**Background**
Tool rooms that make hardened dies and punches need a medium-speed wire cut EDM machine. It should cut faster and finish better than their old wire machines, at far less than the price of a precision machine. We plan to build 300 a year.

**Goals**
- Cut over at least 450 x 350 mm.
- Take work of 400 kg, up to 200 mm thick, with its underside 900 to 1,100 mm above the floor.
- Cut tapers of 10 degrees each way in work 100 mm thick.
- Run 0.18 mm molybdenum wire at up to 10 m/s, from a load of at least 250 m.
- Hold a contour within 5 um on a 100 mm die, with a finish of Ra 0.6 after trim cuts.
- Rough out at 120 mm2/min or more.

**Constraints**
- While cutting, it fits a bay 2.4 m wide, 2.4 m deep and 2.4 m high. Mass is at most 2.5 t.
- Supply: three-phase 380 V, at most 3.5 kVA.
- Water-based coolant comes from the customer's tank at 2 bar through a G1/2 port. It returns by gravity through a fixed G1 connection.
- Two-shift duty in a workshop at 20 ± 2 C, with constant spray round the work.
- Guarding and electrics follow ISO 28881 and IEC 60204-1. Stop buttons lie 0.6 to 1.7 m above the floor.
- Works cost: at most 14,000 euros.
- We are a machine tool builder with turning, sheet metal, welding, milling, grinding, painting and electrical assembly. Regular suppliers offer mouldings, forgings, castings, extrusions, springs, heat treatment, rubber goods, printed circuits and motion components.

The designer's answer:

**What loads the machine**

Sparks hardly push on the work, so the axes work against weight, friction and inertia. The heaviest work weighs 400 kg, or 3.9 kN; I size for 500 kg. The real enemies are a moving centre of gravity, warmth, water, and a live wire running close to earthed iron.

**1. Move the work, not the wire**

The work rides on a cross table, and a fixed column carries the wire. If the column moved and the drum stayed on the bed, its strands would change length by up to 350 mm. The tension wheel's 30 mm stroke takes up only about 60 mm of wire. The drum would have to travel too, with its motor and vibration.

- Travel is 520 x 410 mm between buffers. Limit sensors trip 4 mm early, which leaves 512 x 402 mm.
- The Y rails stand 660 mm apart. A centred load moves 260 mm sideways at most, so it never passes outside the rails at ±330 mm.
- X lies on top of Y. The lower arm reaches in from the rear: in Y the guard slides along it; in X the guard needs a slot, which a floating plate covers.

**2. Iron for the frame, motor encoders for position**

Bed, saddle, table and column are grey iron, GJL-300. At 300 a year the patterns pay, and iron damps vibration better than welded plate. The bed has 17 mm walls and is open below, so its cores are simple. Rails and supports sit on raised pads, so most of the surface stays as cast.

X and Y have ground, preloaded 25 x 5 ball screws and 750 W servos. Rated thrust is 2.39 N m x 2π x 0.9 / 0.005 m = 2,700 N. Linear scales would cancel screw growth, but over 100 mm and 2 K this is only 11.5 x 0.1 x 2 = 2.3 um. Drift of the whole table as a screw warms during a cut comes on top and must be tested. The cost aim decides for motor encoders.

**3. Use the same wire again and again**

At 10 m/s, 250 m of wire passes in 25 s. Wire used once is out of the question, so a drum winds it back and forth.

- A 160 mm drum on a 1,370 rpm motor gives π x 0.16 x 1,370 / 60 = 11.5 m/s. A 120 mm drum would reach 8.6 m/s.
- A drum that only turned would pull its upper strand 79 mm aside over the 430 mm or so to the tension wheel, about 10 degrees. The drum therefore sits on a carriage that shifts as it turns.
- A 20:150 belt and a Tr16 x 2 screw shift it 2 x 20 / 150 = 0.267 mm a turn, which leaves room between turns of 0.18 mm wire. A separate servo would cost more and could lose step.
- The winding is 158 mm long: 158 / 0.267 = 592 turns, or 298 m.
- Adjustable dogs reverse the drum at up to 70 mm from the middle. Fixed flags trip the safety relay at 75 mm, before the buffers at 80 mm.

**4. Keep the wire live and the iron earthed**

Seven wheels lead the wire on a 38 mm circle and turn at about 5,800 rpm. Each has two 625 bearings in a brass seat inside an acetal sleeve, and comes out as a cartridge. The wheels are 440C with a hardened rim and a 60 degree vee. Glass-epoxy laminate insulates the drum shell, upper head, wire guides and work fixture.

The column stands beside the wire plane, so the path lies open on its left face. Inside the lower arm, a 970 mm laminate tube leads the wire during threading. A spring with two nuts sets the tension; I expect 8 to 15 N in the wire, still to be tested.

**5. Tilt the wire from above**

The lower guide stays fixed, and two small slides under the Z ram move the upper one 32 mm each way between sensors. With 100 mm work and the nozzle 5 mm above it, the guides are 135 mm apart: atan(32 / 135) = 13 degrees. The slides carry little weight, so steppers replace servos to save cost. The Z servo has a brake, because its load hangs.

**6. Hold 400 kg without shorting the gap**

Two 48 x 35 mm stainless bars span 760 mm between rails on laminate pads. With half of 400 kg at mid-span, the bending moment is 1,960 x 0.76 / 4 = 372 N m. At a clamp hole this gives 46 MPa, or 57 MPa at 500 kg. If work off centre put all 400 kg on one bar, it would be 91 MPa; tripled at the hole's edge, 274 MPa stays under the annealed steel's yield of about 345 MPa. The sag at 400 kg is about 0.5 mm, or 1 mm in a bar that takes it all. It is static, so the setter levels heavy work once it is loaded.

**7. Bring the water home without a trailing hose**

A drain hose from the table would have to follow both axes and still fall all the way. Instead, the table's spout runs over a trough on the saddle, whose downpipe runs over a trough in the skirt. Both fall 0.5 degrees toward their outlets and end in a fixed G1 outlet. Drip lips inside the guard doors shed water past their seals.

The wire also carries water to the drum. A port for these drips alone would need a second hose to the customer's tank, so their 10 mm hose passes through the wall behind the table into the skirt's trough. It leaves the drip tray 857 mm above the floor, is tied at 650 and 620 mm, and enters the trough at 578 mm. The last 630 mm of hose fall 42 mm, or 3.8 degrees; how far they sag is to be tested.

**8. Get rid of the spark heat**

Four stages each draw (100 - 25) / 10 ohm = 7.5 A at the peak. At 8 A mean, the resistors burn 8 x 75 = 600 W. They sit on a finned extrusion in front of the cabinet fan, and a thermal switch opens at 110 C.

**9. Put the console where the table is not**

A fixed console near the operator would stand in the table's sweep. It stands on a swinging arm instead. For cutting, a plunger latches the arm and a knob clamps the console. Two sensors confirm that both are swung out; until then the table moves only in set-up mode.

**Making it**

- Large and small castings: sand cast, milled on pads and seats, painted.
- Covers: mostly 2 mm DC01, laser cut, bent, welded and powder coated. Press tools would not pay at this volume, so the sharp bends in 2 mm sheet share one inside radius.
- Feed motor brackets, nut housings, taper slides and head plate: milled from aluminium or steel.
- Wheel parts, contact and tube posts, and the drum's shell, ends and shaft: turned; journals and the drum's barrel are ground.
- Bought: rails, screws, supports, motors, drives, bearings, diamond guides, carbide contacts, switchgear and screens.

**Putting it together**

1. Level the bed; fit the Y rails, feed and saddle.
2. Fit the X rails, feed, saddle cover, table, fixture and guard.
3. Bolt on the column, square it, then ream and dowel it together with the bed.
4. Fit the lower arm with its threading tube, then the Z, V and U axes.
5. Align the wheels; fit the drum unit.
6. Add console arm, hood, cabinet, skirt, rear housing and console.
7. Wire and pipe; test earthing, stops, doors and both reversals; cut a test piece.

**Check against the brief**

- Cutting area: met, 512 x 402 mm.
- Work mass: met by calculation, on or off centre between the bars, with the sag above.
- Thickness: met, 261 mm with the nozzle 5 mm clear.
- Work height: met, 1,000 mm.
- Taper: met by travel, 13 degrees; how the wire bends in its guides is to be tested.
- Wire speed and load: met, 11.5 m/s and 298 m. A full stroke uses about 264 m.
- Contour, finish, cutting rate and two-shift duty in constant spray: to be tested.
- Bay: met while cutting without the fence named under Standards, about 2.0 x 2.0 x 2.1 m. To be checked with the fence and the longer console arm, which have about 0.4 m left in width and in depth. At set-up the console can swing past the front.
- Mass: met by estimate, 2,160 kg; to be weighed.
- Supply: met by estimate, about 2.4 kVA while cutting and 4.6 A, or 3.0 kVA, at the most, through a 3 kVA transformer.
- Coolant connections: met, G1/2 for the supply and G1 for the return, which takes the drum's drips too. The sag of their hose is to be tested.
- Stop buttons: met, about 1,200 mm at the console and 1,210 mm at the rear.
- Standards: missed for guarding; the rest is to be assessed. The skirt's top is open. The gap behind the table closes to 25 mm, and the guard passes the parked console at about 40 mm. Either gap can crush a hand, which the manual and an installer's fence can't settle: before release the machine must get its own fence round the table's sweep, with a gate switch on the safety relay. The console's arm must grow until the fence fits between console and table, and the gate must leave room for console and guard door to swing. The fence's height and cost and the arm's new length are still open. The model doesn't have the fence, its gate switch or the longer arm yet. The cabinet door has a key lock but no interlock.
- Works cost: not costed; parts, labour and the fence must be priced against the 14,000 euros before release. Motor encoders, steppers and the belt-driven traverse serve it.

design.py (build123d, millimetres) builds the pieces and their assembly, and ends with product, the parts list, where each made piece names the folder of its shop programs. Its other words: bodies: what moves as one, the first standing still; joins: how the copies of a body hold; joints: a tree, each at 0 in the pose drawn; stops: copies that meet at the end of a range; loops: pins that close a linkage; couples: gears, screws, belts and cables; springs: their two ends; cables: drawn only; order: each copy with the way it comes from, and how far; show: about six seconds of the product at work; along: threaded on before the wire is fixed; slings: cloth or cord fast to two bodies; carries: the load of its use; yearly: how many are made in a year; spec: the ratings, loads, sizes and flows of such a product; drives: what moves each axis; tools: tool points with their payload; harnesses: wires and cables with their ends, holds and runs, cut to length; tolerances: datums, sizes and fits that matter, by piece. Part 1 of 11:

FILE: design.py
"""Medium-speed wire cut EDM machine: cross table, taper head, reciprocating wire drum, cabinet and console."""

import math
from contextlib import contextmanager
from types import SimpleNamespace as Sizes

from build123d import *


# ================================================================ sizes
# x = 0 is the wire plane, y = 0 the skirt's front face, z = 0 the floor. A pair is (from, to).
SHEET = 2  # all covers; bends have an inside radius of one thickness
FOLD = 2 * SHEET
LIP = 26  # flanges that take screws
DOOR_GAP = 3
WET_DOOR = 2.5  # thicker than the guard, so that it presses its seal
WIRE_D, WIRE_Y = 0.18, 590
WORK_Z = 1000  # top of the fixture bars
X_TRAVEL, Y_TRAVEL, Z_TRAVEL, UV_TRAVEL, DRUM_TRAVEL = 520, 410, 250, 72, 160  # from buffer to buffer
LIMIT_EARLY = 4  # a limit sensor trips so far before its buffer
PAYLOAD = 500  # kg of work
TABLE_X = -55
NOZZLE_Z, NOZZLE_LOWEST, LOWER_NOZZLE_Z = 1100, 1020, 995

# Castings: draft, inside radius, height of a machined pad, and stock on large and small ones
DRAFT, BLEND, PAD_HIGH, STOCK, LIGHT_STOCK = 1.5, 3, 5, 5, 3

BED_HALF, BED_Y, BED_Z = 410, (82, 1908), (120, 490)
BED_WALL, BED_DECK, BED_RIB, BED_RIBS = 17, 22, 9, (440, 760, 1170, 1590)
BED_CORE_HOLES, BED_CORE_Z, BED_CORE_D, BED_PAD_Z, OIL_WAY, OIL_WAY_D = (600, 960, 1400, 1720), 320, 90, 500, (506, 400), 36
BED_TOP = BED_Z[1] - PAD_HIGH
PLINTH_HALF, PLINTH_TOP = 463, 155
FOOT_X, FOOT_Y, FOOT_SEAT_Z, FLOOR_PAD = 425, (135, 1700), 95, 4

SADDLE_Z, SADDLE_HALF, SADDLE_WIDE, SADDLE_FOOT, SADDLE_WING, SADDLE_ROOF = (585, 677), 600, 464, (750, 570), 625, 654
TABLE_Z, TABLE_FOOT, PLATFORM, PLATFORM_Z, GUTTER_Z, TABLE_ROOF = 772, (660, 464), (900, 540), 850, 822, 828
SPINE = 56  # the rib under saddle and table that carries the nut
TRAY, TRAY_R, TRAY_Z, TRAY_RIM = (1100, 640), 50, (803, 858), 22
DRAIN_AT, DRAIN_SUMP, DRAIN_SEAT, BELLOWS_Y, BELLOWS_Z, BELLOWS_HIGH = (-250, 277), 38, 46, (-290, 248), 738, 52
# The coolant's way back: each trough's outlet, its reach from there and its depth; they fall toward the outlet by so many degrees
SADDLE_TROUGH = Sizes(at=(-480, 296, 730), x=(-58, 1148), y=(-42, 42), deep=50)
SKIRT_TROUGH = Sizes(at=(1095, 532), x=(0, 230), y=(-450, 40), deep=64, port=(30, 24), drip=(140, 46))  # drip: where the drum's drips come in
TROUGH_FALL, DOWNPIPE, DRAIN_SOCKET = 0.5, (28, 32, 126), (40, 20)
FIXTURE_X, FIXTURE_PAD_Y, FIXTURE_PAD, FIXTURE_PITCH = 380, 225, (120, 70, 30), 84
BAR, BAR_Y, BAR_PITCH = (820, 48, 35), 3 * FIXTURE_PITCH, 50
WORK, WINDOW, CLAMP_X = (260, 540, 16), (-2 * TABLE_X, 200), 3 * BAR_PITCH

COLUMN_X, COLUMN_Y, COLUMN_TOP, COLUMN_WALL, COLUMN_FLANGE = (40, 280), (1162, 1560), 1960, 17, (50, 40)
BEAM_Y, BEAM_Z, COLUMN_RIBS, COLUMN_WINDOW_D = 914, 1405, (780, 1100, 1380), 120
COLUMN_WINDOWS = [*[(1360, z) for z in (660, 940, 1240, 1660)], (1085, 1660)]
RAM_X, RAM_Y, SHELF_W, V_SLIDE_W = 160, 840, 144, 164
# Heights over the upper nozzle's tip
HOLDER_Z, POST_Z, U_SLIDE_Z, V_SLIDE_Z, SHELF_Z, RAM_MIDDLE, RAM_TOP = (14, 38), (160, 250), (250, 264), (312, 328), (376, 400), 525, 650
PLATE_X = (12, COLUMN_X[0])  # all that carries a guide wheel lies here, beside the wire plane
ARM_X, ARM_Z, ARM_END = (-25, COLUMN_X[0]), (885, LOWER_NOZZLE_Z - HOLDER_Z[1]), 1400  # lower arm
ARM_FLOOR, ARM_COVER, ARM_COVER_Y = (ARM_Z[0] + 8, ARM_Z[0] + 12), 1.5, (WIRE_Y + 103, ARM_END - 73)  # its floor falls toward the table
# The wire is pushed from the tank through a funnel and a tube, and comes out under the drum; a felt in the funnel's slot wipes it
TUBE = Sizes(bore=4, d=6, seat=6.1, long=970, start=16, posts=(WIRE_Y + 125, ARM_END - 40), post=(-7, 26), head=(11, 8))
FUNNEL = Sizes(at=(WIRE_Y + 78, 902), head=(18, 21), neck=(10, 32), mouth=11, throat=3.5, socket=5.9, slot=(10, 5.7), slot_long=11.7, slot_r=2.6, floor=5)
WIPER = Sizes(wide=12, top=15, t=6, slit=1.5)
WHEEL_R, SLEEVE_D, CONTACT_SEAT, NOZZLE_THREAD, NOZZLE_RELIEF = 19, 30, 10, (16, 1.5), (14, 2.5)
HEAD_WHEEL, RETURN_WHEEL = (WHEEL_R, 85), (50, 85 + 2 * WHEEL_R)  # from the nozzle's tip
CONTACT_HALF, CONTACT_BITE, JEWEL_Z, SENSING_RISE = 6, (0.8, 1.5, 1), 12.5, 50  # each carbide block bends the wire aside by its bite
LOWER_WHEEL, TOP_WHEEL = (WIRE_Y + WHEEL_R, 922), (WIRE_Y + RETURN_WHEEL[0] + 2 * WHEEL_R, 1900)
REAR_WHEELS, TENSION_WHEEL, TENSION_STROKE = [(1535, 1300), (1535, TOP_WHEEL[1])], (1380, 1200), 15
TENSION_GUIDE, TENSION_SPRING, TENSION_X = (-91, -51), 70, 25  # from the tension wheel
TENSION_SQUARE, TENSION_PILOT, TENSION_STUD, TENSION_TENON, TENSION_COIL = 10, 10.2, (8, 48), (9, 14), (1.4, 18)
SPOOL = Sizes(at=(1420, 1680), d=100, core=76, bore=16, wide=28, felt=(50, 3), stud=(8, 10, 150), thread=28)  # the supply of wire
DRUM_D, DRUM_L, DRUM_WALL, DRUM_Y = 160, 200, 5, 1760
DRUM_Z = LOWER_WHEEL[1] - WHEEL_R + DRUM_D / 2
PARTING = 3  # the upper strand meets the drum so far beside the lower one, so that neither is laid on the other
# From the drum's middle
DRUM_SHOULDER, DRUM_HOUSING, CARRIAGE_X, CARRIAGE_Z, PULLEY_X = 115, (110, 140), (-221, 145), (-125, -100), 150
DRUM_BASE_X, DRUM_BASE_WIDE, DRUM_BASE_WINDOW, TRAVERSE_NUT_X, DOG_L, DOG_Z = (-300, 224), 268, 120, -14, 24, -183
CARRIAGE_Y, CARRIAGE_DECK, WIRE_CLAMP, WIRE_WASHER = (-DRUM_BASE_WIDE / 2 - 2, DRUM_BASE_WIDE / 2 + 2), CARRIAGE_Z[1] - 2, 8, (4.3, 9, 0.8)
DRIP_TRAY_L, DRIP_TRAY_Y, DRIP_TRAY_LIP, DRIP_AT, DRIP_NUT = DRUM_L + 10, (-172, 110), CARRIAGE_DECK + 16, (-80, -152), (17, 8)
SPRAY_TOP, SPRAY_CHAMFER, SPRAY_BAFFLE_Y, SPRAY_BAFFLE_Z = 125, 40, -90, (-68, 98)  # the wire passes under and over the baffle
PULLEY_TEETH, BELT_PITCH, BELT_CENTRES, BELT_T, BELT_X = (20, 150), 3, 160.3, 1.2, PULLEY_X + 13.85  # a belt of 202 teeth
IDLER = Sizes(at=(21, -45), d=22, wide=11, hub=(10, 20), plate=5, take_up=10)  # it presses on the belt's back
# The dogs slide in one long slot, and each trips the sensor on its side with its inner edge: any part of the stroke can be set
DOG_RAIL = Sizes(t=3, long=236, low=-151, slot_z=-140, screws=170, pitch=12, sensors=40, stroke=140)
# At the slot's ends the drum reverses 70 from the middle and brakes within 3; should it run on, a fixed flag stops it before the buffer, with turns to spare
DRUM_OVERTRAVEL, WINDING, FLAG_X, FLAG_L, FLAG_Z = 75, DRUM_TRAVEL // 2 - 1, 135, 30, DOG_Z + 6

SKIRT_HALF, SKIRT_END, SKIRT_Z, SKIRT_R = 680, 1160, (160, 615), 40
CHIN_Y, CHIN_Z = 72, 322
OPENING_HALF, OPENING_Y = 515, 96
PANEL_Y, PANEL_TOP = 410, 485
LIGHT_STRIP, LIGHT_HIGH, LIGHT_SLANT = (416, 802), 26, 45
SADDLE_COVER, SADDLE_COVER_Z, SADDLE_COVER_R, SADDLE_OPENING = (2 * SKIRT_HALF, 680), (622, 795), 20, (1310, 590)
GUARD_TOP, SILL_Z, DOOR_Z = 1263, 879, 887
DOOR_EDGE, DOOR_HINGE_Y = 426, -232  # from the table's middle
GUSSET = Sizes(t=4, y=DOOR_HINGE_Y + 14, foot=(-485, -445), reach=28)  # behind the guard door's hinges
SIDE_DOOR_Y, SIDE_DOOR_Z = (-130, 235), (1005, 1235)
SLIT_X, SLIT_Z, SLIT_HIGH = (-386, 242), 1076, 9
LATCH_Z, LATCH_SETBACK, LATCH_X, LATCH_HALF = 1167, 17, (-39, 15), 16
LATCH_RAMP = (7, 1.75)  # run and rise
SEAL_Z = (ARM_Z[0] - 14, ARM_Z[1] + 14)
SEAL_SLOT, SEAL_LIP, SEAL_PLAY, SEAL_GAP, SEAL_BITE = 3.5, 5, 1, 2, 0.2  # the plate floats; only its rubber wiper touches the arm
# What passes the seal plate runs off the ends of its guide into a gutter, and through two scuppers back into the table's
SEAL_GUTTER = Sizes(long=980, wide=20, top=ARM_Z[0] - 5, notch=5, scupper=(395, 475), scupper_high=8)
DRIP_LIP, SIDE_LIP = Sizes(flat=12, fall=9, over=2), Sizes(foot=14, long=14, angle=30)  # inside each wet door; it sheds the coolant past the seal
HOOD_X, HOOD_Y, HOOD_Z, HOOD_R, HOOD_BROW = (-150, 400), (405, 562), (1343, 2090), 45, 1983
DISPLAY_Z, DISPLAY, DISPLAY_DEEP = 1638, (120, 200), 30
LAMP_AT, VALVE_BLOCK_AT = (-38, 460), (-108, 614)  # clear of the head at all ends of Z, U and V together
CABINET_X, CABINET_Y, CABINET_KNEE = (430, 846), (SKIRT_END, 1950), 470
CABINET_DOOR_X, BEVEL = (850, 866), (26, 36)
CABINET_LIP, CABINET_PIN, NECK_R, NECK_HALF, NECK_T, NECK_PIN = 32, (CABINET_X[1] - 22, CABINET_Y[1] - 10), (34, 46), 5, 8, 6
VENT_Z, VENT_ROW, VENT_PITCH, VENT_COUNT, VENT = 657, 50, 14, 36, (5, 33)
FILTER = (520, 160, 10)
GASKET = Sizes(wide=6, high=(5.8, 8.6), inset=(3, 5))  # a wedge, so far in from the door's sides and ends
HANDLE_AT, SWITCH_AT = (1224, 1280), (1732, 1500)
BACKPLATE_X, BACKPLATE_W, BACKPLATE_Z = 452, 670, (620, 2030)
DRUM_HOOD_Z, DRUM_HOOD_CHAMFER = 1150, 80
WIRE_DOOR, DRUM_DOOR = ((1215, 1645), (1170, 1960)), ((-500, 300), (780, 1120))
PUMP_DOOR, DRUM_STATION_Z = ((630, 930), (205, 455)), 1210

PIVOT_AT, ARM_ANGLE, ARM_SWING, ARM_REACH = (609, 293), -42, (-33, 42), 470
PIVOT_D, PIVOT_BUSH_D, SWIVEL_D, SPIGOT, SPIGOT_GROOVE = 30, 36, 44, (30, 58), (38, 8.4)
SWIVEL_PIN, SPIGOT_NOTCH_Z = (10, 24), 892
PLUNGER = Sizes(pin=8, stroke=8, thread=(16, 1.5), long=26, flats=19, head=8, knob=(31, 22))
LATCH_BLOCK = Sizes(wide=56, top=130, gap=1, axis=100, screws=38)
POST, POST_WALL, POST_HEAD_Z, BOOM_Z, BOOM_START, ELBOW_R = (60, 80), 4, (875, 940), (85, 145), 45, 45
LUG_Z = ((68, BOOM_Z[0] - 3), (BOOM_Z[1] + 3.2, 170))
HOOK, HOOK_W = (32, 48, 185), 48
CONSOLE_ANGLE, CONSOLE_SWING, CONSOLE_W, CONSOLE_T, CONSOLE_R = 4, 60, 550, 28, 25
# For cutting, arm and console are swung out to their stops, where a plunger latches the one and a knob clamps the other: the console then faces right,
# 40 clear of all that the table sweeps. A safety sensor on each pivot reports this; until both do, the table moves only in set-up mode, and only left
# of and behind its middle, where it clears the console in any position
CONSOLE_OUT, SWIVEL_TARGET, SWIVEL_PLATE = 90 - CONSOLE_ANGLE - ARM_SWING[1], Sizes(d=6, long=24, r=34), 6
CONSOLE_ENDS = (CONSOLE_OUT - 2 * CONSOLE_SWING, CONSOLE_OUT)
KINK, FASCIA_SLOPE, FASCIA_L, DECK_SLOPE, DECK_L, TUB_DEEP = (113, 1104), 73, 552, 20, 220, 78
FASCIA_SKIN, BACK_DEEP = 6, 60
MONITOR_AT, MONITOR, MONITOR_GLASS = (0, 342), (410, 346), (338, 272)
TOUCH_AT, TOUCH, TOUCH_GLASS = (-116, 87), (204, 123), (158, 90)
METER_AT, METER, STOP_AT, USB_AT = (109, 97), (74, 44), (210, 97), (210, 34)
BUTTONS_AT = [(-237, 127), (-237, 47), (5, 127), (5, 87), (5, 47)]
KEYBOARD_AT, KEYBOARD, WELL_X, WELL_Y = (-87, -108), (300, 126), (98, 240), (-204, -33)

# Bought units at their catalogue sizes
PITCH = {3: 0.5, 4: 0.7, 5: 0.8, 6: 1, 8: 1.25, 10: 1.5, 12: 1.75, 16: 2}
CLEARANCE = {3: 3.4, 4: 4.5, 5: 5.5, 6: 6.6, 8: 9, 10: 11, 12: 13.5, 16: 17.5}
COUNTERBORE = {3: 6.5, 4: 8, 5: 10, 6: 11, 8: 15, 10: 18, 12: 20, 16: 26}
CENTRE = (3, 2.6)  # a 60 degree centre hole
PRESS, SLIP = 0.02, 0.01  # a reamed hole under or over its pin
FOOT_THREAD, DRAIN_THREAD, DRUM_SPIGOT = (24, 3), (33.25, 2.309), 70
CAP_HEAD = {3: (5.5, 2.5), 4: (7, 3), 5: (8.5, 4), 6: (10, 5), 8: (13, 6), 10: (16, 8), 12: (18, 10), 16: (24, 14)}
CLINCH_NUT = Sizes(d=5, hole=6.4, shank=0.9, body=8.7, high=2)
BUTTON_HEAD = {4: (7.6, 2.5), 5: (9.5, 3), 6: (10.5, 4)}
RAIL_30 = Sizes(name="30", w=28, h=26, waist=20.5, pitch=80, hole=9, head=14, sink=12, screw=(8, 30), top=45, gap=6,
                block=(97.4, 60), steel=70, holes=(40, 40), bolt=(8, 30), grip=21, deep=10, ledge=50, per_mm=4.47, grams=880)
RAIL_20 = Sizes(name="20", w=20, h=17.5, waist=14.6, pitch=60, hole=6, head=9.5, sink=8.5, screw=(5, 20), top=30, gap=4.6,
                block=(77.5, 44), steel=50.5, holes=(36, 32), bolt=(5, 20), grip=15, deep=6, ledge=36, per_mm=2.21, grams=300)
RAIL_15 = Sizes(name="miniature 15", w=15, h=10, waist=12.6, pitch=40, hole=3.5, head=6, sink=4.5, screw=(3, 12), top=16, gap=4,
                block=(42.1, 32), steel=26.7, holes=(20, 25), bolt=(3, 12), grip=8.5, deep=4, ledge=21, per_mm=1.06, grams=59)
SUPPORT_20 = Sizes(bore=20, w=88, h=60, axis=34, ears=50, top=52, across=70, hole=9, screw=(8, 65), long=35, cover=8, along=19,
                   free_long=26, bearing=(20, 42, 12), journal=53, lock_nut=(32, 10), clip=(19, 1.2), grams=(1035, 123, 686, 70))
SUPPORT_15 = Sizes(bore=15, w=70, h=48, axis=28, ears=38, top=40, across=54, hole=6.6, screw=(6, 50), long=27, cover=6, along=15,
                   free_long=20, bearing=(15, 32, 9), journal=40, lock_nut=(25, 8), clip=(14.3, 1), grams=(508, 55, 336, 31))
SUPPORT_12 = Sizes(bore=12, w=60, h=43, axis=25, ears=35, top=35, across=46, hole=6.6, screw=(6, 45), long=25, cover=5, along=13,
                   free_long=20, bearing=(10, 26, 8), journal=36, lock_nut=(22, 8), clip=(9.6, 1), grams=(361, 39, 270, 19))
SUPPORT_10 = Sizes(bore=10, w=60, h=39, axis=22, ears=32.5, top=34, across=46, hole=6.6, screw=(6, 45), long=25, cover=5, along=13,
                   free_long=20, bearing=(8, 22, 7), journal=36, lock_nut=(18, 8), clip=(7.6, 0.8), grams=(328, 34, 234, 13))
SERVO_80 = Sizes(name="AC servo motor 80 flange, 0.75 kW, 3000 rpm, 230 V", square=80, holes=90 / math.sqrt(2), spigot=(70, 3), flange=8, shaft=(19, 35),
                 long=112, screw=(6, 20), torque=(2.39, 7.2), coupling=(49, 59, 22), plate=12, cheek=(50, 18), half=48, foot=(8, 45), grams=(2088, 312, 215))
SERVO_60 = Sizes(name="AC servo motor 60 flange, 0.4 kW, 3000 rpm, 230 V, brake 24 V", square=60, holes=70 / math.sqrt(2), spigot=(50, 3), flange=7.5, shaft=(14, 30),
                 long=136, screw=(5, 16), torque=(1.27, 3.8), coupling=(40, 44, 14), plate=10, cheek=(42, 14), half=38, foot=(6, 35), grams=(1357, 203, 94))
STEPPER_17 = Sizes(name="NEMA stepper motor 17, 42 x 48, shaft 5, 0.55 N m, 24 V", square=42.3, holes=31, spigot=(22, 2), flange=0, shaft=(5, 24),
                   long=48, screw=(3, 10), torque=(0.28, 0.55), coupling=(25, 32, 11), plate=6, cheek=(30, 11), half=31, foot=(4, 25), grams=(366, 4, 30))
TABLE_SCREW = Sizes(name="ground ball screw and preloaded nut 25 x 5", d=25, lead=5, nut=(40, 51), flange=(62, 48), circle=51, nut_screw=(6, 20), end=(17, 25),
                    housing=(44, 80), drop=50, rise=45, bolt=(8, 35), grip=21, support=SUPPORT_20, motor=SERVO_80, grams=368, family="Table")
RAM_SCREW = Sizes(name="ball screw and nut 20 x 5", d=20, lead=5, nut=(36, 51), flange=(58, 44), circle=47, nut_screw=(6, 20), end=(12, 20),
                  housing=(44, 72), drop=39, rise=35, bolt=(6, 25), grip=15, support=SUPPORT_15, motor=SERVO_60, grams=338, family="Z")
TAPER_SCREW = Sizes(name="ball screw and nut 12 x 4", d=12, lead=4, nut=(24, 40), flange=(40, 30), circle=32, nut_screw=(4, 20), end=(8, 15),
                    housing=(30, 58), drop=25, rise=23, bolt=(4, 16), grip=8.5, support=SUPPORT_10, motor=STEPPER_17, grams=137, family="Taper")
TRAVERSE_SCREW = Sizes(name="lead screw Tr16 x 2 and bronze nut", d=16, lead=2, nut=(28, 42), flange=(48, 40), circle=38, nut_screw=(5, 20), end=(10, 28),
                       housing=(44, 68), drop=32, rise=BELT_CENTRES + CARRIAGE_Z[0], bolt=(6, 25), grip=15, support=SUPPORT_12, motor=None, grams=190, family="Traverse")
MOTOR_SOCKETS = (-0.55, -0.88)  # along a motor's length
NUT_FLANGE, NUT_ANGLES, BUFFER = 10, (0, 45, 135, 180, 225, 315), (12, 20)
WHEEL_BEARING, WHEEL_BEARING_Z, DRUM_BEARING = (5, 16, 5), (9, 23), (20, 47, 14)
HINGE_R, HINGE_L, HINGE_LEAF, HINGE_OPENS = 5, 60, 24, 110
# On the backplate: width, height, depth, columns of sockets
SERVO_DRIVE_750, SERVO_DRIVE_400, INVERTER, STEPPER_DRIVE, COMPUTER = (70, 168, 180, 2), (40, 168, 170, 2), (72, 143, 122, 2), (34, 142, 76, 1), (200, 280, 90, 9)
DUCT, DUCT_PITCH = (40, 60), 20
FAN = Sizes(grille=255, cut_out=224, rotor=172, deep=107)
RESISTOR, BRAKE_RESISTOR, RESISTOR_EARS = (60, 165, 30), (40, 115, 20), 15
# The stage resistors' heat sink stands off the backplate before the fan, which draws along its fins: about 90 C at 600 W
HEAT_SINK = Sizes(long=300, wide=170, base=10, fins=14, fin=80, root=5, tip=2, outer=8, stand=120, pitch=65)
THERMAL = Sizes(d=16, high=12, stud=(4, 6), tabs=18, pitch=9)
BOARD_T, GLAND_THREAD, MAINS_D, LUG = 2, (20, 1.5), 9.6, 1
STANDOFF_M, STANDOFF_PITCH, STANDOFF_L, STANDOFF_STUD, STANDOFF_AF, STANDOFF_DEPTH = 4, 0.7, 15, 8, 7, 8
# On a 35 mm rail: width, height, depth, height of the front, depth of the shoulders
BREAKER, SMALL_BREAKER, CONTACTOR = (53.4, 85, 68, 45, 44), (35.6, 85, 68, 45, 44), (45, 85, 97, 51, 68)
SUPPLY, SAFETY_RELAY, TERMINAL, END_STOP = (63, 125, 113, 110, 100), (90, 99, 109, 60, 80), (6.2, 47.7, 42, 33.4, 31.5), (9.5, 50, 30, 30, 22)
SENSOR_GAP, SENSOR_NUT, SENSOR_HIGH = 0.8, 4, 25
CHAIN_15 = Sizes(inside=(15, 30), outside=(19, 41), r=38, pitch=26, bracket=26, screw=(4, 10), per_mm=0.29)
CHAIN_18 = Sizes(inside=(18, 37), outside=(23, 48), r=48, pitch=31, bracket=30, screw=(4, 6), per_mm=0.37)
CHAIN_25 = Sizes(inside=(25, 57), outside=(35, 73), r=75, pitch=46, bracket=40, screw=(6, 12), per_mm=0.92)
CHAIN_PLATE = 4  # trays and carriers
OIL_ELBOW, COOLANT_ELBOW = Sizes(tube=4, thread=6, body=10, axis=12, reach=18.5), Sizes(tube=6, thread=6, body=12.8, axis=13, reach=21)
DRIP_ELBOW = Sizes(tube=10, thread=10, body=18, axis=16, reach=27)
LONG_ELBOW, NIPPLE_NECK, BLOCK_NIPPLE, GREASE_HOLE = Sizes(tube=4, thread=6, body=10, axis=26, reach=18.5), 13, 7, 8.5
MANIFOLD, MANIFOLD_AT, MANIFOLD_PORTS, PORT_L = (20, 76, 16), 100, (-18, -6, 6, 18), 12
CLIP_REACH, CLIP_BAND = {6: 11.5, 10: 13}, 2.3
TIE_HIGH, TIE_STUD, TIE_SEAT, GROMMET = 9, (5, 6), 22, (34, 40, 43)  # a grommet's bore, groove and lips
BLOCK_PORT_Z, NUT_PORT_Z, FLUSH_Z = 36, -5.5, 27.5

# ================================================================ features
ADD, CUT, KEEP = Mode.ADD, Mode.SUBTRACT, Mode.INTERSECT
UP, DOWN, LEFT, RIGHT, FRONT, REAR = (0, 0, 1), (0, 0, -1), (-1, 0, 0), (1, 0, 0), (0, -1, 0), (0, 1, 0)
SIDES = (-1, 1)
MACHINE = Location()


def about(middle, size):
    return middle - size / 2, middle + size / 2


def mid(pair):
    return (pair[0] + pair[1]) / 2


def extent(pair):
    return pair[1] - pair[0]


def frame(origin, z, x=None):
    """A place whose z axis points along z."""
    return Location(Plane(origin, x or (REAR if z[0] else RIGHT), z))


def way(place, local=UP):
    """A direction of a place, in the machine's axes."""
    return [round(v, 6) for v in (place * Pos(*local)).position - place.position]


def spot(place):
    return [round(v, 3) for v in place.position]


def rect(u, v, r=0):
    return [(u[0], v[0], r), (u[1], v[0], r), (u[1], v[1], r), (u[0], v[1], r)]


def centred(size, r=0, at=(0, 0), less=0):
    return rect(about(at[0], size[0] - 2 * less), about(at[1], size[1] - 2 * less), r)


def outline(points):
    """A face from corners (u, v) or (u, v, radius)."""
    corners, edges = [], []
    for k, point in enumerate(points):
        here, r = Vector(*point[:2]), point[2] if len(point) > 2 else 0
        back, on = ((Vector(*points[j % len(points)][:2]) - here).normalized() for j in (k - 1, k + 1))
        half = math.radians(back.get_angle(on)) / 2
        reach = r / math.tan(half) if r else 0
        corners.append((here + back * reach, here + on * reach))
        if r:
            edges.append(Edge.make_three_point_arc(corners[-1][0], here + (back + on).normalized() * (r / math.sin(half) - r), corners[-1][1]))
    edges += [Edge.make_line(a[1], b[0]) for a, b in zip(corners, corners[1:] + corners[:1]) if (a[1] - b[0]).length > 1e-6]
    return Face(Wire.combine(edges)[0])


def across(axis, at):
    """The sketch plane across an axis (X: y, z; Y: x, z; Z: x, y), and that axis."""
    return {"X": (Plane.YZ.offset(at), RIGHT), "Y": (Plane.XZ.offset(-at), REAR), "Z": (Plane.XY.offset(at), UP)}[axis]


def prism(axis, points, span, mode=ADD):
    plane, along = across(axis, min(span))
    extrude(plane * outline(points), amount=abs(extent(span)), dir=along, mode=mode)


def block(x, y, z, mode=ADD):
    with Locations((mid(x), mid(y), mid(z))):
        Box(abs(extent(x)), abs(extent(y)), abs(extent(z)), mode=mode)


def rod(axis, centres, d, span, mode=ADD):
    with Locations(*[Location(across(axis, mid(span))[0]) * Pos(u, v) for u, v in centres]):
        Cylinder(d / 2, abs(extent(span)), mode=mode)


def bore(axis, centres, d, span):
    rod(axis, centres, d, span, CUT)


def disc(d, span, mode=ADD):
    rod("Z", [(0, 0)], d, span, mode)


def turned(points, mode=ADD):
    """A profile (r, z) revolved about z."""
    revolve(Plane.XZ * outline(points), Axis.Z, mode=mode)


def hexagon(flats, span, mode=ADD):
    r = flats / math.sqrt(3)
    prism("Z", [(r * math.cos(k * math.pi / 3), r * math.sin(k * math.pi / 3)) for k in range(6)], span, mode)


def drafted(axis, points, span, mode=ADD, edge=0, draft=DRAFT):
    """A cast prism: it narrows from span[0] to span[1], where its edge is rounded."""
    plane, along = across(axis, span[0])
    face, toward = plane * outline(points), Vector(along) * extent(span)
    body = Solid.extrude_taper(face if face.normal_at().dot(toward) > 0 else -face, toward, draft)
    if edge:
        body = body.fillet(edge, body.faces().sort_by(Axis((0, 0, 0), toward))[-1].edges())
    add(body, mode=mode)


def parted(axis, points, span, mode=ADD, edge=0, draft=DRAFT):
    """A cast prism that narrows both ways from its middle."""
    for end in span:
        drafted(axis, points, (mid(span), end), mode, edge, draft)


def blend(casting, r=BLEND):
    """Fillets the foot of what was added last."""
    fillet(casting.edges(Select.NEW), r)


class Pad:
    """A machined seat, in the machine's frame. Its face is z = 0 of the place, and it stands so high on the wall; with no height it is
    only cut. shoulder: width and height of a datum edge that is left along its -y side."""

    def __init__(self, place, x, y, high=PAD_HIGH, shoulder=(0, 0), over=2 * STOCK + 2):
        self.place, self.x, self.y, self.high, self.shoulder = place, x, y, high, shoulder
        past, top = 2 if high else 0, shoulder[1] + over
        x, y = (x[0] - past, x[1] + past), (y[0] - past, y[1] + past)
        self.cuts = [(x, y, (shoulder[1], top))] + [(x, (self.y[0] + shoulder[0], y[1]), (0, top))] * bool(shoulder[1])


def raise_pads(casting, pads, place=MACHINE, stock=STOCK):
    bosses = [place.inverse() * pad.place * Pos(0, 0, -pad.high - 1) * Solid.extrude_taper(outline(rect(pad.x, pad.y, 5)), (0, 0, pad.high + 1 + pad.shoulder[1] + stock), DRAFT)
              for pad in pads if pad.high]
    add(bosses)
    blend(casting)


def face_pads(pads, place=MACHINE):
    add([place.inverse() * pad.place * Solid.make_box(*map(extent, cut), Plane([span[0] for span in cut])) for pad in pads for cut in pad.cuts], mode=CUT)


def folded(path, t=SHEET):
    """The section of a sheet bent along a path, the metal on its left; a third number is a rolled corner's outside radius."""
    near, far = [], []
    for k, point in enumerate(path):
        here = Vector(*point[:2])
        steps = [(Vector(*b[:2]) - Vector(*a[:2])).normalized() for a, b in zip(path[max(k - 1, 0):k + 1], path[max(k, 1):k + 2])]
        first, last = (Vector(-s.Y, s.X) for s in (steps[0], steps[-1]))
        other = here + (first + last) * (t / (1 + first.dot(last)))
        r = point[2] if len(point) > 2 else 2 * t
        radii = (0, 0) if len(steps) == 1 else (r, r - t) if steps[0].cross(steps[1]).Z > 0 else (r - t, r)
        near.append((here.X, here.Y, radii[0]))
        far.append((other.X, other.Y, radii[1]))
    return near + far[::-1]


def flange(start, end, out, toward, long=LIP - FOLD, angle=90, flare=0, t=SHEET):
    """Bends a flange on a sheet's edge. start and end lie on its outer face, out leads off the edge, toward is the inside of the bend."""
    start, end, out, toward = (Vector(v) for v in (start, end, out, toward))
    hinge, along = Axis(start + toward * 2 * t, out.cross(toward)), (end - start).normalized()
    revolve(Face(Wire.make_polygon([start, end, end + toward * t, start + toward * t])), hinge, angle)
    leg = Face(Wire.make_polygon([start, end, end + out * long + along * flare, start + out * long - along * flare]))
    add(Solid.extrude(leg, toward * t).rotate(hinge, angle))


def pan(x, y, z):
    """A sheet with its outer face at z[0] and four flanges that end at z[1]."""
    corners = [(u, v, z[0]) for u, v, _ in rect((x[0] + FOLD, x[1] - FOLD), (y[0] + FOLD, y[1] - FOLD))]
    toward = UP if extent(z) > 0 else DOWN
    prism("Z", [c[:2] for c in corners], (z[0], z[0] + SHEET * toward[2]))
    for start, end, out in zip(corners, corners[1:] + corners[:1], (FRONT, RIGHT, REAR, LEFT)):
        flange(start, end, out, toward, abs(extent(z)) - FOLD)


def nose_room(x, y, z, r, slope):
    """The room inside a cover that wraps round the front with two rolled corners and is cut off by a sloping plane."""
    plan = outline([(x[0] + SHEET, y[1]), (x[0] + SHEET, y[0] + SHEET, r - SHEET), (x[1] - SHEET, y[0] + SHEET, r - SHEET), (x[1] - SHEET, y[1])])
    return Solid.extrude(Pos(0, 0, z[0]) * plan, (0, 0, extent(z))).split(slope, Keep.BOTTOM)


def nose_wrap(room):
    walls = [f for f in room.faces() if abs(f.normal_at().Z) < 0.01 and f.normal_at().Y < 0.99]
    add([Solid.thicken(f, SHEET) for f in walls])


def nose_plate(room, slope):
    extrude(room.faces().filter_by(GeomType.PLANE).sort_by(lambda f: f.normal_at().dot(slope.z_dir))[-1], amount=-SHEET)


class Screws:
    """Like screws in the machine's frame: each seat lies under a head, with the shank along its -z; grip is what they clamp."""

    def __init__(self, size, grip, seats, head="Cap"):
        (self.d, self.long), self.grip, self.seats, self.head = size, grip, seats, head
        self.name = f"{head} screw M{self.d}x{self.long}"

    def seen_from(self, place):
        return [place.inverse() * seat for seat in self.seats]

    def pads(self, each, margin, high=PAD_HIGH):
        """A seat round each so many of the screws, on the piece that they go into."""
        groups = [self.seats[k:k + each] for k in range(0, len(self.seats), each)]
        spread = [list(zip(*[spot(group[0].inverse() * seat)[:2] for seat in group])) for group in groups]
        return [Pad(group[0] * Pos(0, 0, -self.grip), *[(min(v) - margin, max(v) + margin) for v in uv], high) for group, uv in zip(groups, spread)]


def grid(place, xs, ys, z=0):
    return [place * Pos(x, y, z) for x in xs for y in ys]


def facing(out, xs, ys, zs, place=MACHINE):
    return [place * frame((x, y, z), out) for x in xs for y in ys for z in zs]


def sink_holes(patterns, place, profile):
    """Revolves profile(screws) under every seat of one pattern of screws, or of several."""
    tools = [(screws, Solid.revolve(Plane.XZ * outline(profile(screws)), 360, Axis.Z)) for screws in (patterns if isinstance(patterns, tuple) else [patterns])]
    add([seat * tool for screws, tool in tools for seat in screws.seen_from(place)], mode=CUT)


def drill(patterns, place=MACHINE, sink=0):
    """Clearance holes in the piece that stands at place, counterbored if sink is given."""

    def profile(screws):
        r, head = CLEARANCE[screws.d] / 2, COUNTERBORE[screws.d] / 2
        return [(0, -screws.long), (r, -screws.long), (r, 0), *([(head, 0), (head, sink)] if sink else []), (0, sink)]

    sink_holes(patterns, place, profile)


def tap(patterns, place=MACHINE, through=0):
    """Tapped holes: two pitches of thread past the tip and three more of drill, or so much further if they go through."""

    def profile(screws):
        r, pitch = screws.d / 2, PITCH[screws.d]
        thread, core = screws.long + (through or 2 * pitch), round(screws.d - pitch + 0.01, 1) / 2
        return [(0, 0), (r, 0), (r, -thread), (core, -thread), (core, -thread - 3 * pitch), (0, -thread - 3 * pitch)]

    sink_holes(patterns, place, profile)


def clinch_holes(patterns, place=MACHINE):
    """Holes for the clinch nuts that the screws go into."""
    sink_holes(patterns, place, lambda screws: rect((0, CLINCH_NUT.hole / 2), (-screws.long, 0)))


def sockets(screws, place):
    """The tapped holes of a bought unit."""
    with Locations(*screws.seen_from(place)):
        disc(screws.d, (-screws.long - 0.5, 0), CUT)


def grease_holes(ways_in, place):
    """They lead a grease gun's nozzle through a slide to the nipples behind it."""
    with Locations(*[place.inverse() * at for at in ways_in]):
        disc(GREASE_HOLE, (0, 30), CUT)


class Guideway:
    """Two rails and four blocks. The place lies on the blocks' tops at mid travel, x along the rails, z toward the slide."""

    def __init__(self, name, place, rail, long, span, spacing, stands=0):
        self.name, self.place, self.rail, self.long, self.span, self.spacing = name, place, rail, long, span, spacing
        count = int((long - 2 * rail.hole) // rail.pitch) + 1
        self.holes = [(k - (count - 1) / 2) * rail.pitch for k in range(count)]
        self.rails = grid(place, [0], about(0, span), -rail.top)
        self.blocks = [place * Pos(stands + s * spacing / 2, y, -rail.top) * Rot(0, 0, 90 + 90 * s) for s in SIDES for y in about(0, span)]  # oil ports inward
        self.rail_screws = Screws(rail.screw, rail.h - rail.sink, [s for r in self.rails for s in grid(r, self.holes, [0], rail.h - rail.sink)])
        self.block_screws = Screws(rail.bolt, rail.grip, [s for b in self.blocks for s in grid(b, about(0, rail.holes[0]), about(0, rail.holes[1]), rail.top + rail.grip)])

    def limits(self, bracket, side, travel, edge, below, reach):
        """A sensor beside the outer block at each end of the travel, on tabs at the base's edge."""
        rail, face = self.rail, (self.span + self.rail.block[1]) / 2 + SENSOR_GAP
        return Sensors(bracket, [self.place * frame((x, side * face, -below), (0, -side, 0), (side, 0, 0)) for x in about(0, self.spacing + rail.steel + travel - 2 * LIMIT_EARLY)], edge - face, reach)

    def ledges(self, high):
        """The raised seats of the rails, with a datum shoulder beside the first."""
        rail = self.rail
        return [Pad(at, about(0, self.long), about(0, rail.ledge), high, edge) for at, edge in zip(self.rails, (((rail.ledge - rail.w) / 2, int(rail.gap) - 1), (0, 0)))]

    def block_pads(self):
        rail = self.rail
        return [Pad(at * frame((0, 0, rail.top), DOWN), about(0, rail.steel + 4), about(0, rail.block[1] + 4)) for at in self.blocks]


class Sensors:
    """Inductive sensors on brackets. A place lies on the sensing face, z toward the target, y away from the bracket's screws; nose is what stands out."""

    def __init__(self, bracket, places, nose=8, reach=0):
        self.bracket, self.places, self.reach = bracket, places, reach
        self.brackets = [place * Pos(0, 0, -nose) for place in places]
        seats = (DOWN, (-6, 6), [-reach], [-SHEET]) if reach else (REAR, (-12, 12), [SHEET - SENSOR_HIGH], [-18])
        self.screws = Screws((4, 10), SHEET, [seat for bracket in self.brackets for seat in facing(*seats, bracket)])


class Feed:
    """A screw with its nut, supports and motor. The place lies on the nut housing's seat at mid travel, x toward the drive, z toward the slide."""

    def __init__(self, name, place, kit, travel, stands=0, plugs=-90):
        self.name, self.place, self.kit, self.travel, self.stands = name, place, kit, travel, stands
        support, motor = kit.support, kit.motor
        self.reach = kit.housing[0] / 2 + BUFFER[1] + travel / 2
        self.screw = self.on_axis(self.reach)
        self.tail = self.on_axis(-self.reach)
        self.housing = place * Pos(stands, 0, 0)
        self.nut = self.on_axis(stands + kit.housing[0] / 2)
        self.buffers = [self.housing * frame((s * kit.housing[0] / 2, -kit.flange[1] / 2 - 7, -kit.drop), (s, 0, 0)) for s in SIDES]
        self.nut_screws = Screws(kit.nut_screw, NUT_FLANGE, [self.nut * Rot(0, 0, a) * frame((0, kit.circle / 2, -NUT_FLANGE), DOWN) for a in NUT_ANGLES])
        self.housing_screws = Screws(kit.bolt, kit.grip, grid(self.housing, *(about(0, size - 2 * kit.bolt[0] - 4) for size in kit.housing), kit.grip))
        rows = [*about(self.reach + 2 + support.long / 2, support.along), -self.reach - support.free_long / 2]
        self.support_screws = Screws(support.screw, support.ears, grid(place, rows, about(0, support.across), support.ears - support.axis - kit.drop))
        if motor:
            hub = self.reach + support.journal + kit.end[1] - motor.coupling[2]
            face = hub + motor.coupling[1] - motor.coupling[2] + motor.shaft[1]
            self.coupling, self.motor = self.on_axis(hub), self.on_axis(face) * Rot(0, 0, plugs)
            self.bracket = place * Pos(face, 0, -kit.drop - kit.rise)
            grip, holes = motor.foot[1] - 2 * motor.foot[0], about(0, motor.holes)
            rows = about(-motor.plate - motor.cheek[0] / 2 - 2, motor.cheek[0] / 2 - 1)
            self.bracket_screws = Screws(motor.foot, grip, grid(self.bracket, rows, about(0, 2 * motor.half - motor.cheek[1]), grip))
            seats = facing(DOWN, holes, holes, [-motor.flange], self.motor) if motor.flange else grid(self.motor, holes, holes, motor.plate)
            self.motor_screws = Screws(motor.screw, motor.flange or motor.plate, seats)

    def on_axis(self, x):
        """A place on the screw's axis: z away from the drive, y toward the slide."""
        return self.place * frame((x, 0, -self.kit.drop), LEFT, FRONT)

    def port(self, pointing=UP):
        """The mouth of the nut's oil port; the fitting in it points along x."""
        return self.housing * frame((self.kit.housing[0] / 2 - NUT_PORT_Z, self.kit.flange[1] / 2, -self.kit.drop), REAR, pointing)

    def grease_way(self):
        """On the slide's seat, over the nut's nipple."""
        return self.port() * frame((self.kit.drop, 0, NIPPLE_NECK), RIGHT)

    def limits(self):
        """A sensor beside the nut housing at each end of the travel."""
        kit = self.kit
        return Sensors("Sensor bracket", facing(FRONT, about(0, self.travel + kit.housing[0] - 2 * LIMIT_EARLY), [kit.housing[1] / 2 + SENSOR_GAP], [SENSOR_HIGH - kit.drop - kit.rise], self.place))

    def pads(self, high=PAD_HIGH):
        """The seats of both supports and of the motor bracket, which stands so high on the wall."""
        kit, support, motor = self.kit, self.kit.support, self.kit.motor
        spans = (self.reach, self.reach + support.long + 4), (-self.reach - support.free_long - 2, 2 - self.reach)
        pads = [Pad(self.place * Pos(0, 0, -kit.drop - support.axis), span, about(0, support.w + 4), kit.rise - support.axis + high) for span in spans]
        return pads + [Pad(self.bracket, (-motor.plate - motor.cheek[0], 0), about(0, 2 * motor.half), high)] if motor and high else pads


class Ties:
    """Mounts for cable ties, each given by its foot and the way that the cables run. They are screwed in, or stuck on a cover."""

    def __init__(self, out, *mounts, place=MACHINE, cover=None):
        self.cover, self.places = cover, [place * frame(at, out, along) for at, along in mounts]
        self.screws = Screws(TIE_STUD, 0, self.places)


class Chain:
    """A drag chain. The place lies under its fixed end, x toward the bend, z toward the moving run. Its lines lie in lanes; they are tied down
    just before the fixed end, and a tail's length behind the moving one."""

    def __init__(self, name, place, size, travel, stands, lanes, tail):
        self.name, self.place, self.size, self.travel, self.stands = name, place, size, travel, stands
        self.entry, self.tail = -size.bracket - 16, -size.bracket - tail
        self.run = math.ceil(travel / 4 / size.pitch + 0.5) * size.pitch + stands / 2
        self.high, self.floor = 2 * size.r + size.outside[0], (size.outside[0] - size.inside[0]) / 2
        self.holes = [(-size.bracket / 2, y) for y in about(0, size.inside[1] - 2 * size.screw[0] - 1)]
        self.screws = Screws(size.screw, self.floor, [place * Pos(*hole, self.floor) for hole in self.holes], "Button")
        self.carrier = place * Pos(stands, 0, self.high + 1)
        self.ties, self.moving_ties = (Ties(out, *[((x, y, 0), RIGHT) for y in lanes], place=at) for out, x, at in ((UP, self.entry, place), (DOWN, self.tail, self.carrier)))
        self.carrier_holes = Screws(size.screw, self.floor + 1, [self.carrier * frame((*hole, -self.floor - 1), DOWN) for hole in self.holes])


class Clips:
    """Rubber-lined clips for a line of diameter d. A place lies on the wall under the line, y along it, x toward the screw."""

    def __init__(self, d, places):
        self.d, self.places, self.name = d, places, f"P-clip {d}"
        self.screws = Screws((5, 10), 1.6, [place * Pos(CLIP_REACH[d], 0, 1.6) for place in places], "Button")


class Oiler:
    """The metering manifold under a slide, and the elbows on its four blocks and its nut. Lines to the far rail cross under the slide's roof."""

    def __init__(self, ways, feed, roof, swivel):
        self.ways, self.place = ways, feed.housing
        self.manifold = self.place * Pos(0, MANIFOLD_AT, -MANIFOLD[2] / 2)
        self.screws = Screws((5, 25), MANIFOLD[2], facing(DOWN, [0], about(0, MANIFOLD[1] - 12), [-MANIFOLD[2] / 2], self.manifold))
        inner = (ways.spacing - ways.rail.block[0]) / 2
        self.elbows = [self.place * frame((s * inner, t * ways.span / 2, BLOCK_PORT_Z - ways.rail.top), (-s, 0, 0), (0, -t, swivel * (t < 0))) for s in SIDES for t in SIDES]
        self.elbows.append(feed.port())
        self.ties = Ties(DOWN, *[((s * 150, 0, roof), FRONT) for s in SIDES], place=self.place)

    def port(self, side, k):
        return self.manifold * frame((side * (MANIFOLD[0] / 2 + PORT_L), MANIFOLD_PORTS[k], 0), (side, 0, 0))


class Board:
    """A circuit board on standoffs. The place lies on its underside; sockets: the middle of each; fuse: the peg of a fuse holder."""

    def __init__(self, name, size, foot, sockets, fuse=None):
        self.name, self.size, self.place, self.sockets, self.fuse = name, size, foot * Pos(0, 0, STANDOFF_L), sockets, fuse
        self.holes = [(x, y) for x in about(0, size[0] - 14) for y in about(0, size[1] - 14)]
        self.standoffs = Screws((4, STANDOFF_STUD), 0, [foot * Pos(*hole) for hole in self.holes])
        self.screws = Screws((4, 6), BOARD_T, [self.place * Pos(*hole, BOARD_T) for hole in self.holes], "Button")


# ================================================================ places
SADDLE, TABLE = Pos(0, WIRE_Y, 0), Pos(TABLE_X, WIRE_Y, 0)
HEAD, LOWER_HEAD = Pos(0, WIRE_Y, NOZZLE_Z), frame((0, WIRE_Y, LOWER_NOZZLE_Z), DOWN)
DRUM, TENSIONER = Pos(0, DRUM_Y, DRUM_Z), Pos(0, *TENSION_WHEEL)
ARM = Pos(*PIVOT_AT) * Rot(0, 0, ARM_ANGLE)
CONSOLE = ARM * Pos(ARM_REACH, 0) * Rot(0, 0, CONSOLE_ANGLE - ARM_ANGLE)
FASCIA, DECK = (CONSOLE * Pos(0, *KINK) * Rot(slope, 0, 0) for slope in (FASCIA_SLOPE, DECK_SLOPE))
MITRE = CONSOLE_T * math.tan(math.radians(FASCIA_SLOPE - DECK_SLOPE) / 2)
Z_STANDS = NOZZLE_Z - NOZZLE_LOWEST - Z_TRAVEL / 2

Y_WAYS = Guideway("Y", SADDLE * frame((0, 0, SADDLE_Z[0]), UP, REAR), RAIL_30, 1000, 660, 470)
X_WAYS = Guideway("X", SADDLE * Pos(0, 0, TABLE_Z), RAIL_30, 1180, 380, 540, TABLE_X)
Z_WAYS = Guideway("Z", frame((RAM_X, RAM_Y, NOZZLE_Z + RAM_MIDDLE - Z_STANDS), FRONT, UP), RAIL_20, 510, 160, 170, Z_STANDS)
V_WAYS = Guideway("Taper", HEAD * frame((RAM_X, 0, V_SLIDE_Z[1]), DOWN, REAR), RAIL_15, 190, 100, 70)
U_WAYS = Guideway("Taper", HEAD * frame((RAM_X, 0, U_SLIDE_Z[1]), DOWN, RIGHT), RAIL_15, 190, 120, 70)
DRUM_WAYS = Guideway("Traverse", DRUM * Pos(mid(CARRIAGE_X), 0, CARRIAGE_Z[0]), RAIL_20, 490, 204, 240)
Y_FEED = Feed("Y", Y_WAYS.place, TABLE_SCREW, Y_TRAVEL)
X_FEED = Feed("X", X_WAYS.place, TABLE_SCREW, X_TRAVEL, TABLE_X)
Z_FEED = Feed("Z", Z_WAYS.place, RAM_SCREW, Z_TRAVEL, Z_STANDS)
V_FEED = Feed("Taper", V_WAYS.place, TAPER_SCREW, UV_TRAVEL, plugs=90)
U_FEED = Feed("Taper", U_WAYS.place, TAPER_SCREW, UV_TRAVEL)
DRUM_BASE_TOP = -BELT_CENTRES - TRAVERSE_SCREW.drop
DRUM_FEED = Feed("Traverse", DRUM * frame((TRAVERSE_NUT_X, 0, DRUM_BASE_TOP), DOWN, RIGHT), TRAVERSE_SCREW, DRUM_TRAVEL)
Y_LIMITS, X_LIMITS = Y_FEED.limits(), X_FEED.limits()
Z_LIMITS = Z_WAYS.limits("Long sensor tab", -1, Z_TRAVEL, extent(COLUMN_X) / 2, 14, 85)
V_LIMITS = V_WAYS.limits("Short sensor tab", 1, UV_TRAVEL, SHELF_W / 2, 8, 48)
U_LIMITS = U_WAYS.limits("Short sensor tab", -1, UV_TRAVEL, V_SLIDE_W / 2, 8, 48)
DRUM_LIMITS = Sensors("Sensor bracket", grid(DRUM, about(mid(CARRIAGE_X), DOG_RAIL.sensors), [DRUM_BASE_WIDE / 2 + SENSOR_HIGH], DOG_Z - SENSOR_GAP))
DOG_SPAN, DOG_RAIL_PLACE = DOG_RAIL.stroke + DOG_RAIL.sensors + DOG_L, DRUM * Pos(mid(CARRIAGE_X), CARRIAGE_Y[1])
DOGS = grid(DOG_RAIL_PLACE, about(0, DOG_SPAN), [0])
FLAGS = grid(DRUM, about(mid(CARRIAGE_X), 2 * FLAG_X), [CARRIAGE_Y[1]])
OVERTRAVEL = Sensors("Sensor bracket", grid(DRUM, about(mid(CARRIAGE_X), 2 * (FLAG_X + DRUM_OVERTRAVEL) + FLAG_L), [DRUM_BASE_WIDE / 2 + SENSOR_HIGH], FLAG_Z - SENSOR_GAP), 8 + FLAG_Z - DOG_Z)
LUBE_PUMP = Pos(-BED_HALF, 780, 200) * Rot(0, 0, -90)
COLUMN_DOWELS = [(RAM_X - 147, 1440), (RAM_X + 147, 1285)]
# Drag chains, oil and coolant lines
Y_CHAIN = Chain("Y chain", frame((BED_HALF + 50, WIRE_Y + 190, 395), UP, REAR), CHAIN_25, Y_TRAVEL, 0, (-12, 14), 217)

X_CHAIN = Chain("X chain", SADDLE * frame((-CHAIN_15.bracket, -105, SADDLE_Z[1] - 1), UP, LEFT), CHAIN_15, X_TRAVEL, -TABLE_X, (8, -8), 229)
Z_CHAIN = Chain("Z chain", frame((COLUMN_X[1] + 65, RAM_Y + 105.5, spot(Z_WAYS.place)[2]), FRONT, DOWN), CHAIN_18, Z_TRAVEL, -Z_STANDS, [0], 92)
Y_OILER, X_OILER = Oiler(Y_WAYS, Y_FEED, SADDLE_ROOF - SADDLE_Z[0], 0), Oiler(X_WAYS, X_FEED, TABLE_ROOF - TABLE_Z, 0.5)
LINE_HOLE, CABLE_SLOT = (110, -92), centred((90, 50), 22, (495, -132))  # lines and cables rise through the saddle here
SADDLE_OIL_TIES = Ties(DOWN, ((296, -100, SADDLE_Z[0] + PAD_HIGH), LEFT), ((120, -60, SADDLE_ROOF), LEFT), place=SADDLE)
SADDLE_RIB_TIES = Ties(DOWN, *[((s * 190, t * 215, PAD_HIGH), (0, t, 0)) for s in SIDES for t in SIDES], place=Y_OILER.place)  # before each block
TABLE_OIL_TIE = Ties(DOWN, ((288, 0, TABLE_ROOF), REAR), place=TABLE)
BED_OIL_TIES = Ties(UP, *[((-385, y, BED_TOP), REAR) for y in (1330, 1530)])
BASE_OIL_TIES = Ties(LEFT, ((DRUM_BASE_X[0] + 5, -55, -270), UP), place=DRUM), Ties(UP, ((-220, -55, DRUM_BASE_TOP - PAD_HIGH), RIGHT), place=DRUM)
COLUMN_SIDE = COLUMN_X[0] + PAD_HIGH
COOLANT_INLET = frame((-372, CABINET_Y[1], 520), REAR)
BED_CLIPS = Clips(10, [frame((-372, 1720, BED_TOP), UP, LEFT), frame((-200, 1440, BED_TOP), UP, REAR)])
SUPPLY_CLIPS = Clips(10, facing(LEFT, [COLUMN_SIDE], [1440], (760, 1120)) + [frame((COLUMN_SIDE, y, 1490), LEFT, UP) for y in (1280, 960)])
BRANCH_CLIPS = Clips(6, [frame((COLUMN_SIDE, y, 1440), LEFT, UP) for y in (960, 1130)] + facing(LEFT, [COLUMN_SIDE], [1262], (1270, 1130)))
ARM_CLIPS = Clips(6, [frame((PLATE_X[0] + 2, y, ARM_Z[1] - 26), LEFT, DOWN) for y in (1140, 940, 740)])
HEAD_CLIPS = Clips(6, facing(FRONT, [PLATE_X[0] + 4], [-14], (140, mid(U_SLIDE_Z)), HEAD))
# Cable ties and grommets
COLUMN_RIGHT, SADDLE_DECK, TRAY_LANE = COLUMN_X[1] - PAD_HIGH, SADDLE_Z[1] - PAD_HIGH, -110
BACKPLATE_TIES = Ties(RIGHT, *[((BACKPLATE_X + 3, 1240, z), DOWN) for z in (1460, 1070, 720, 1740)], ((BACKPLATE_X + 3, 1400, 1815), REAR), ((BACKPLATE_X + 3, 1500, 1720), DOWN))
DRUM_LOOM_TIE, EARTH_LEAD_TIE = Ties(RIGHT, ((BACKPLATE_X + 3, 1614, 1215), DOWN)), Ties(RIGHT, ((BACKPLATE_X + 3, 1480, 640), FRONT))
BED_TIES = Ties(UP, *[((x, 1125, BED_TOP), LEFT) for x in (370, 220, -80)], *[((-160, y, BED_TOP), FRONT) for y in (890, 450)],
                ((-310, 1125, BED_TOP), LEFT), ((-385, 1010, BED_TOP), FRONT))
TRAY_TIES = Ties(UP, *[((x, TRAY_LANE, 0), LEFT) for x in (200, Y_CHAIN.entry)], place=Y_CHAIN.place)
SADDLE_TIES = Ties(UP, ((572, 0, SADDLE_DECK), REAR), *[((x, 140, SADDLE_DECK), LEFT) for x in (400, 100, -180)],
                   *[((x, -125, SADDLE_DECK), LEFT) for x in (370, 190)], place=SADDLE)
COLUMN_TIES = Ties(RIGHT, *[((COLUMN_RIGHT, *at), along) for at, along in (((1490, 1560), UP), ((1340, 1830), FRONT), ((1070, 1830), FRONT), ((1030, 1500), DOWN))])
CARRIER_TIE = Ties(UP, ((0, -47, CHAIN_PLATE), RIGHT), place=Z_CHAIN.carrier)
RAM_TIES = Ties(UP, *[((RAM_X + 52, y, SHELF_Z[1]), FRONT) for y in (140, -10)], place=HEAD)
V_SLIDE_TIE = Ties(REAR, ((RAM_X + 125, V_SLIDE_W / 2, mid(V_SLIDE_Z)), LEFT), place=HEAD)
DRUM_COLUMN_TIES = Ties(RIGHT, *[((COLUMN_RIGHT, 1530, z), DOWN) for z in (980, 700)])
DRUM_BED_TIES = Ties(UP, *[((x, 1593, BED_TOP), LEFT) for x in (200, -150)], ((360, 1780, BED_TOP), REAR))
DRUM_BASE_TIES = Ties(REAR, *[((x, DRUM_Y + DRUM_BASE_WIDE / 2, 650), LEFT) for x in (190, -60)])
DRIP_TIES = Ties(FRONT, *[((x, DRUM_Y - DRUM_BASE_WIDE / 2, z), LEFT) for x, z in ((mid(DRUM_BASE_X), 650), (-255, 620))])
LOWER_LEAD_TIES = Ties(REAR, ((RAM_X, COLUMN_Y[1], 1010), LEFT)), Ties(LEFT, ((COLUMN_SIDE, 1515, 980), FRONT))
SENSING_TIES = Ties(REAR, ((RAM_X, COLUMN_Y[1], 1230), UP)), Ties(LEFT, ((COLUMN_SIDE, 1525, 1390), FRONT))
ARM_TIE = Ties(LEFT, ((PLATE_X[0] + 2, 1270, ARM_Z[1] - 20), FRONT))
UPPER_LEAD_TIES = Ties(DOWN, ((95, 20, U_SLIDE_Z[0]), LEFT), place=HEAD), Ties(FRONT, ((PLATE_X[1] - 9, -14, 112), DOWN), place=HEAD)
TABLE_GLAND, TABLE_GLAND_D = TABLE * Pos(FIXTURE_X + 30, -55, PLATFORM_Z), 9
ROOF_TIE = Ties(DOWN, ((300, -55, TABLE_ROOF), RIGHT), place=TABLE)
PLATFORM_TIES = Ties(UP, ((432, -160, PLATFORM_Z), FRONT), *[((*at, PLATFORM_Z), LEFT) for at in ((270, -258), (0, -258), (-270, -130))], place=TABLE)
GUARD_TIES = (Ties(REAR, ((480, SHEET - TRAY[1] / 2, 930), UP), place=TABLE, cover="Guard front-1"),
              Ties(RIGHT, ((SHEET - TRAY[0] / 2, -170, 930), UP), place=TABLE, cover="Guard rear-1"))
HOOD_TIES = (Ties(LEFT, *[((HOOD_X[1] - SHEET, y, 1980), FRONT) for y in (940, 700)], cover="Beam cover side-1"),
             Ties(DOWN, *[((x, 620, HOOD_Z[1] - SHEET), LEFT) for x in (230, -30)], cover="Beam cover-1"), Ties(RIGHT, ((HOOD_X[0] + SHEET, 620, 1880), DOWN), cover="Beam cover-1"))
HOOD_HOSE_TIES = Ties(RIGHT, *[((HOOD_X[0] + SHEET, 740, z), FRONT) for z in (1580, 1540)], cover="Beam cover-1")  # they keep the hoses off the head
HOOD_DOOR_TIE = Ties(RIGHT, ((HOOD_X[0] + SHEET, 500, 1560), DOWN), cover="Hood door-1")
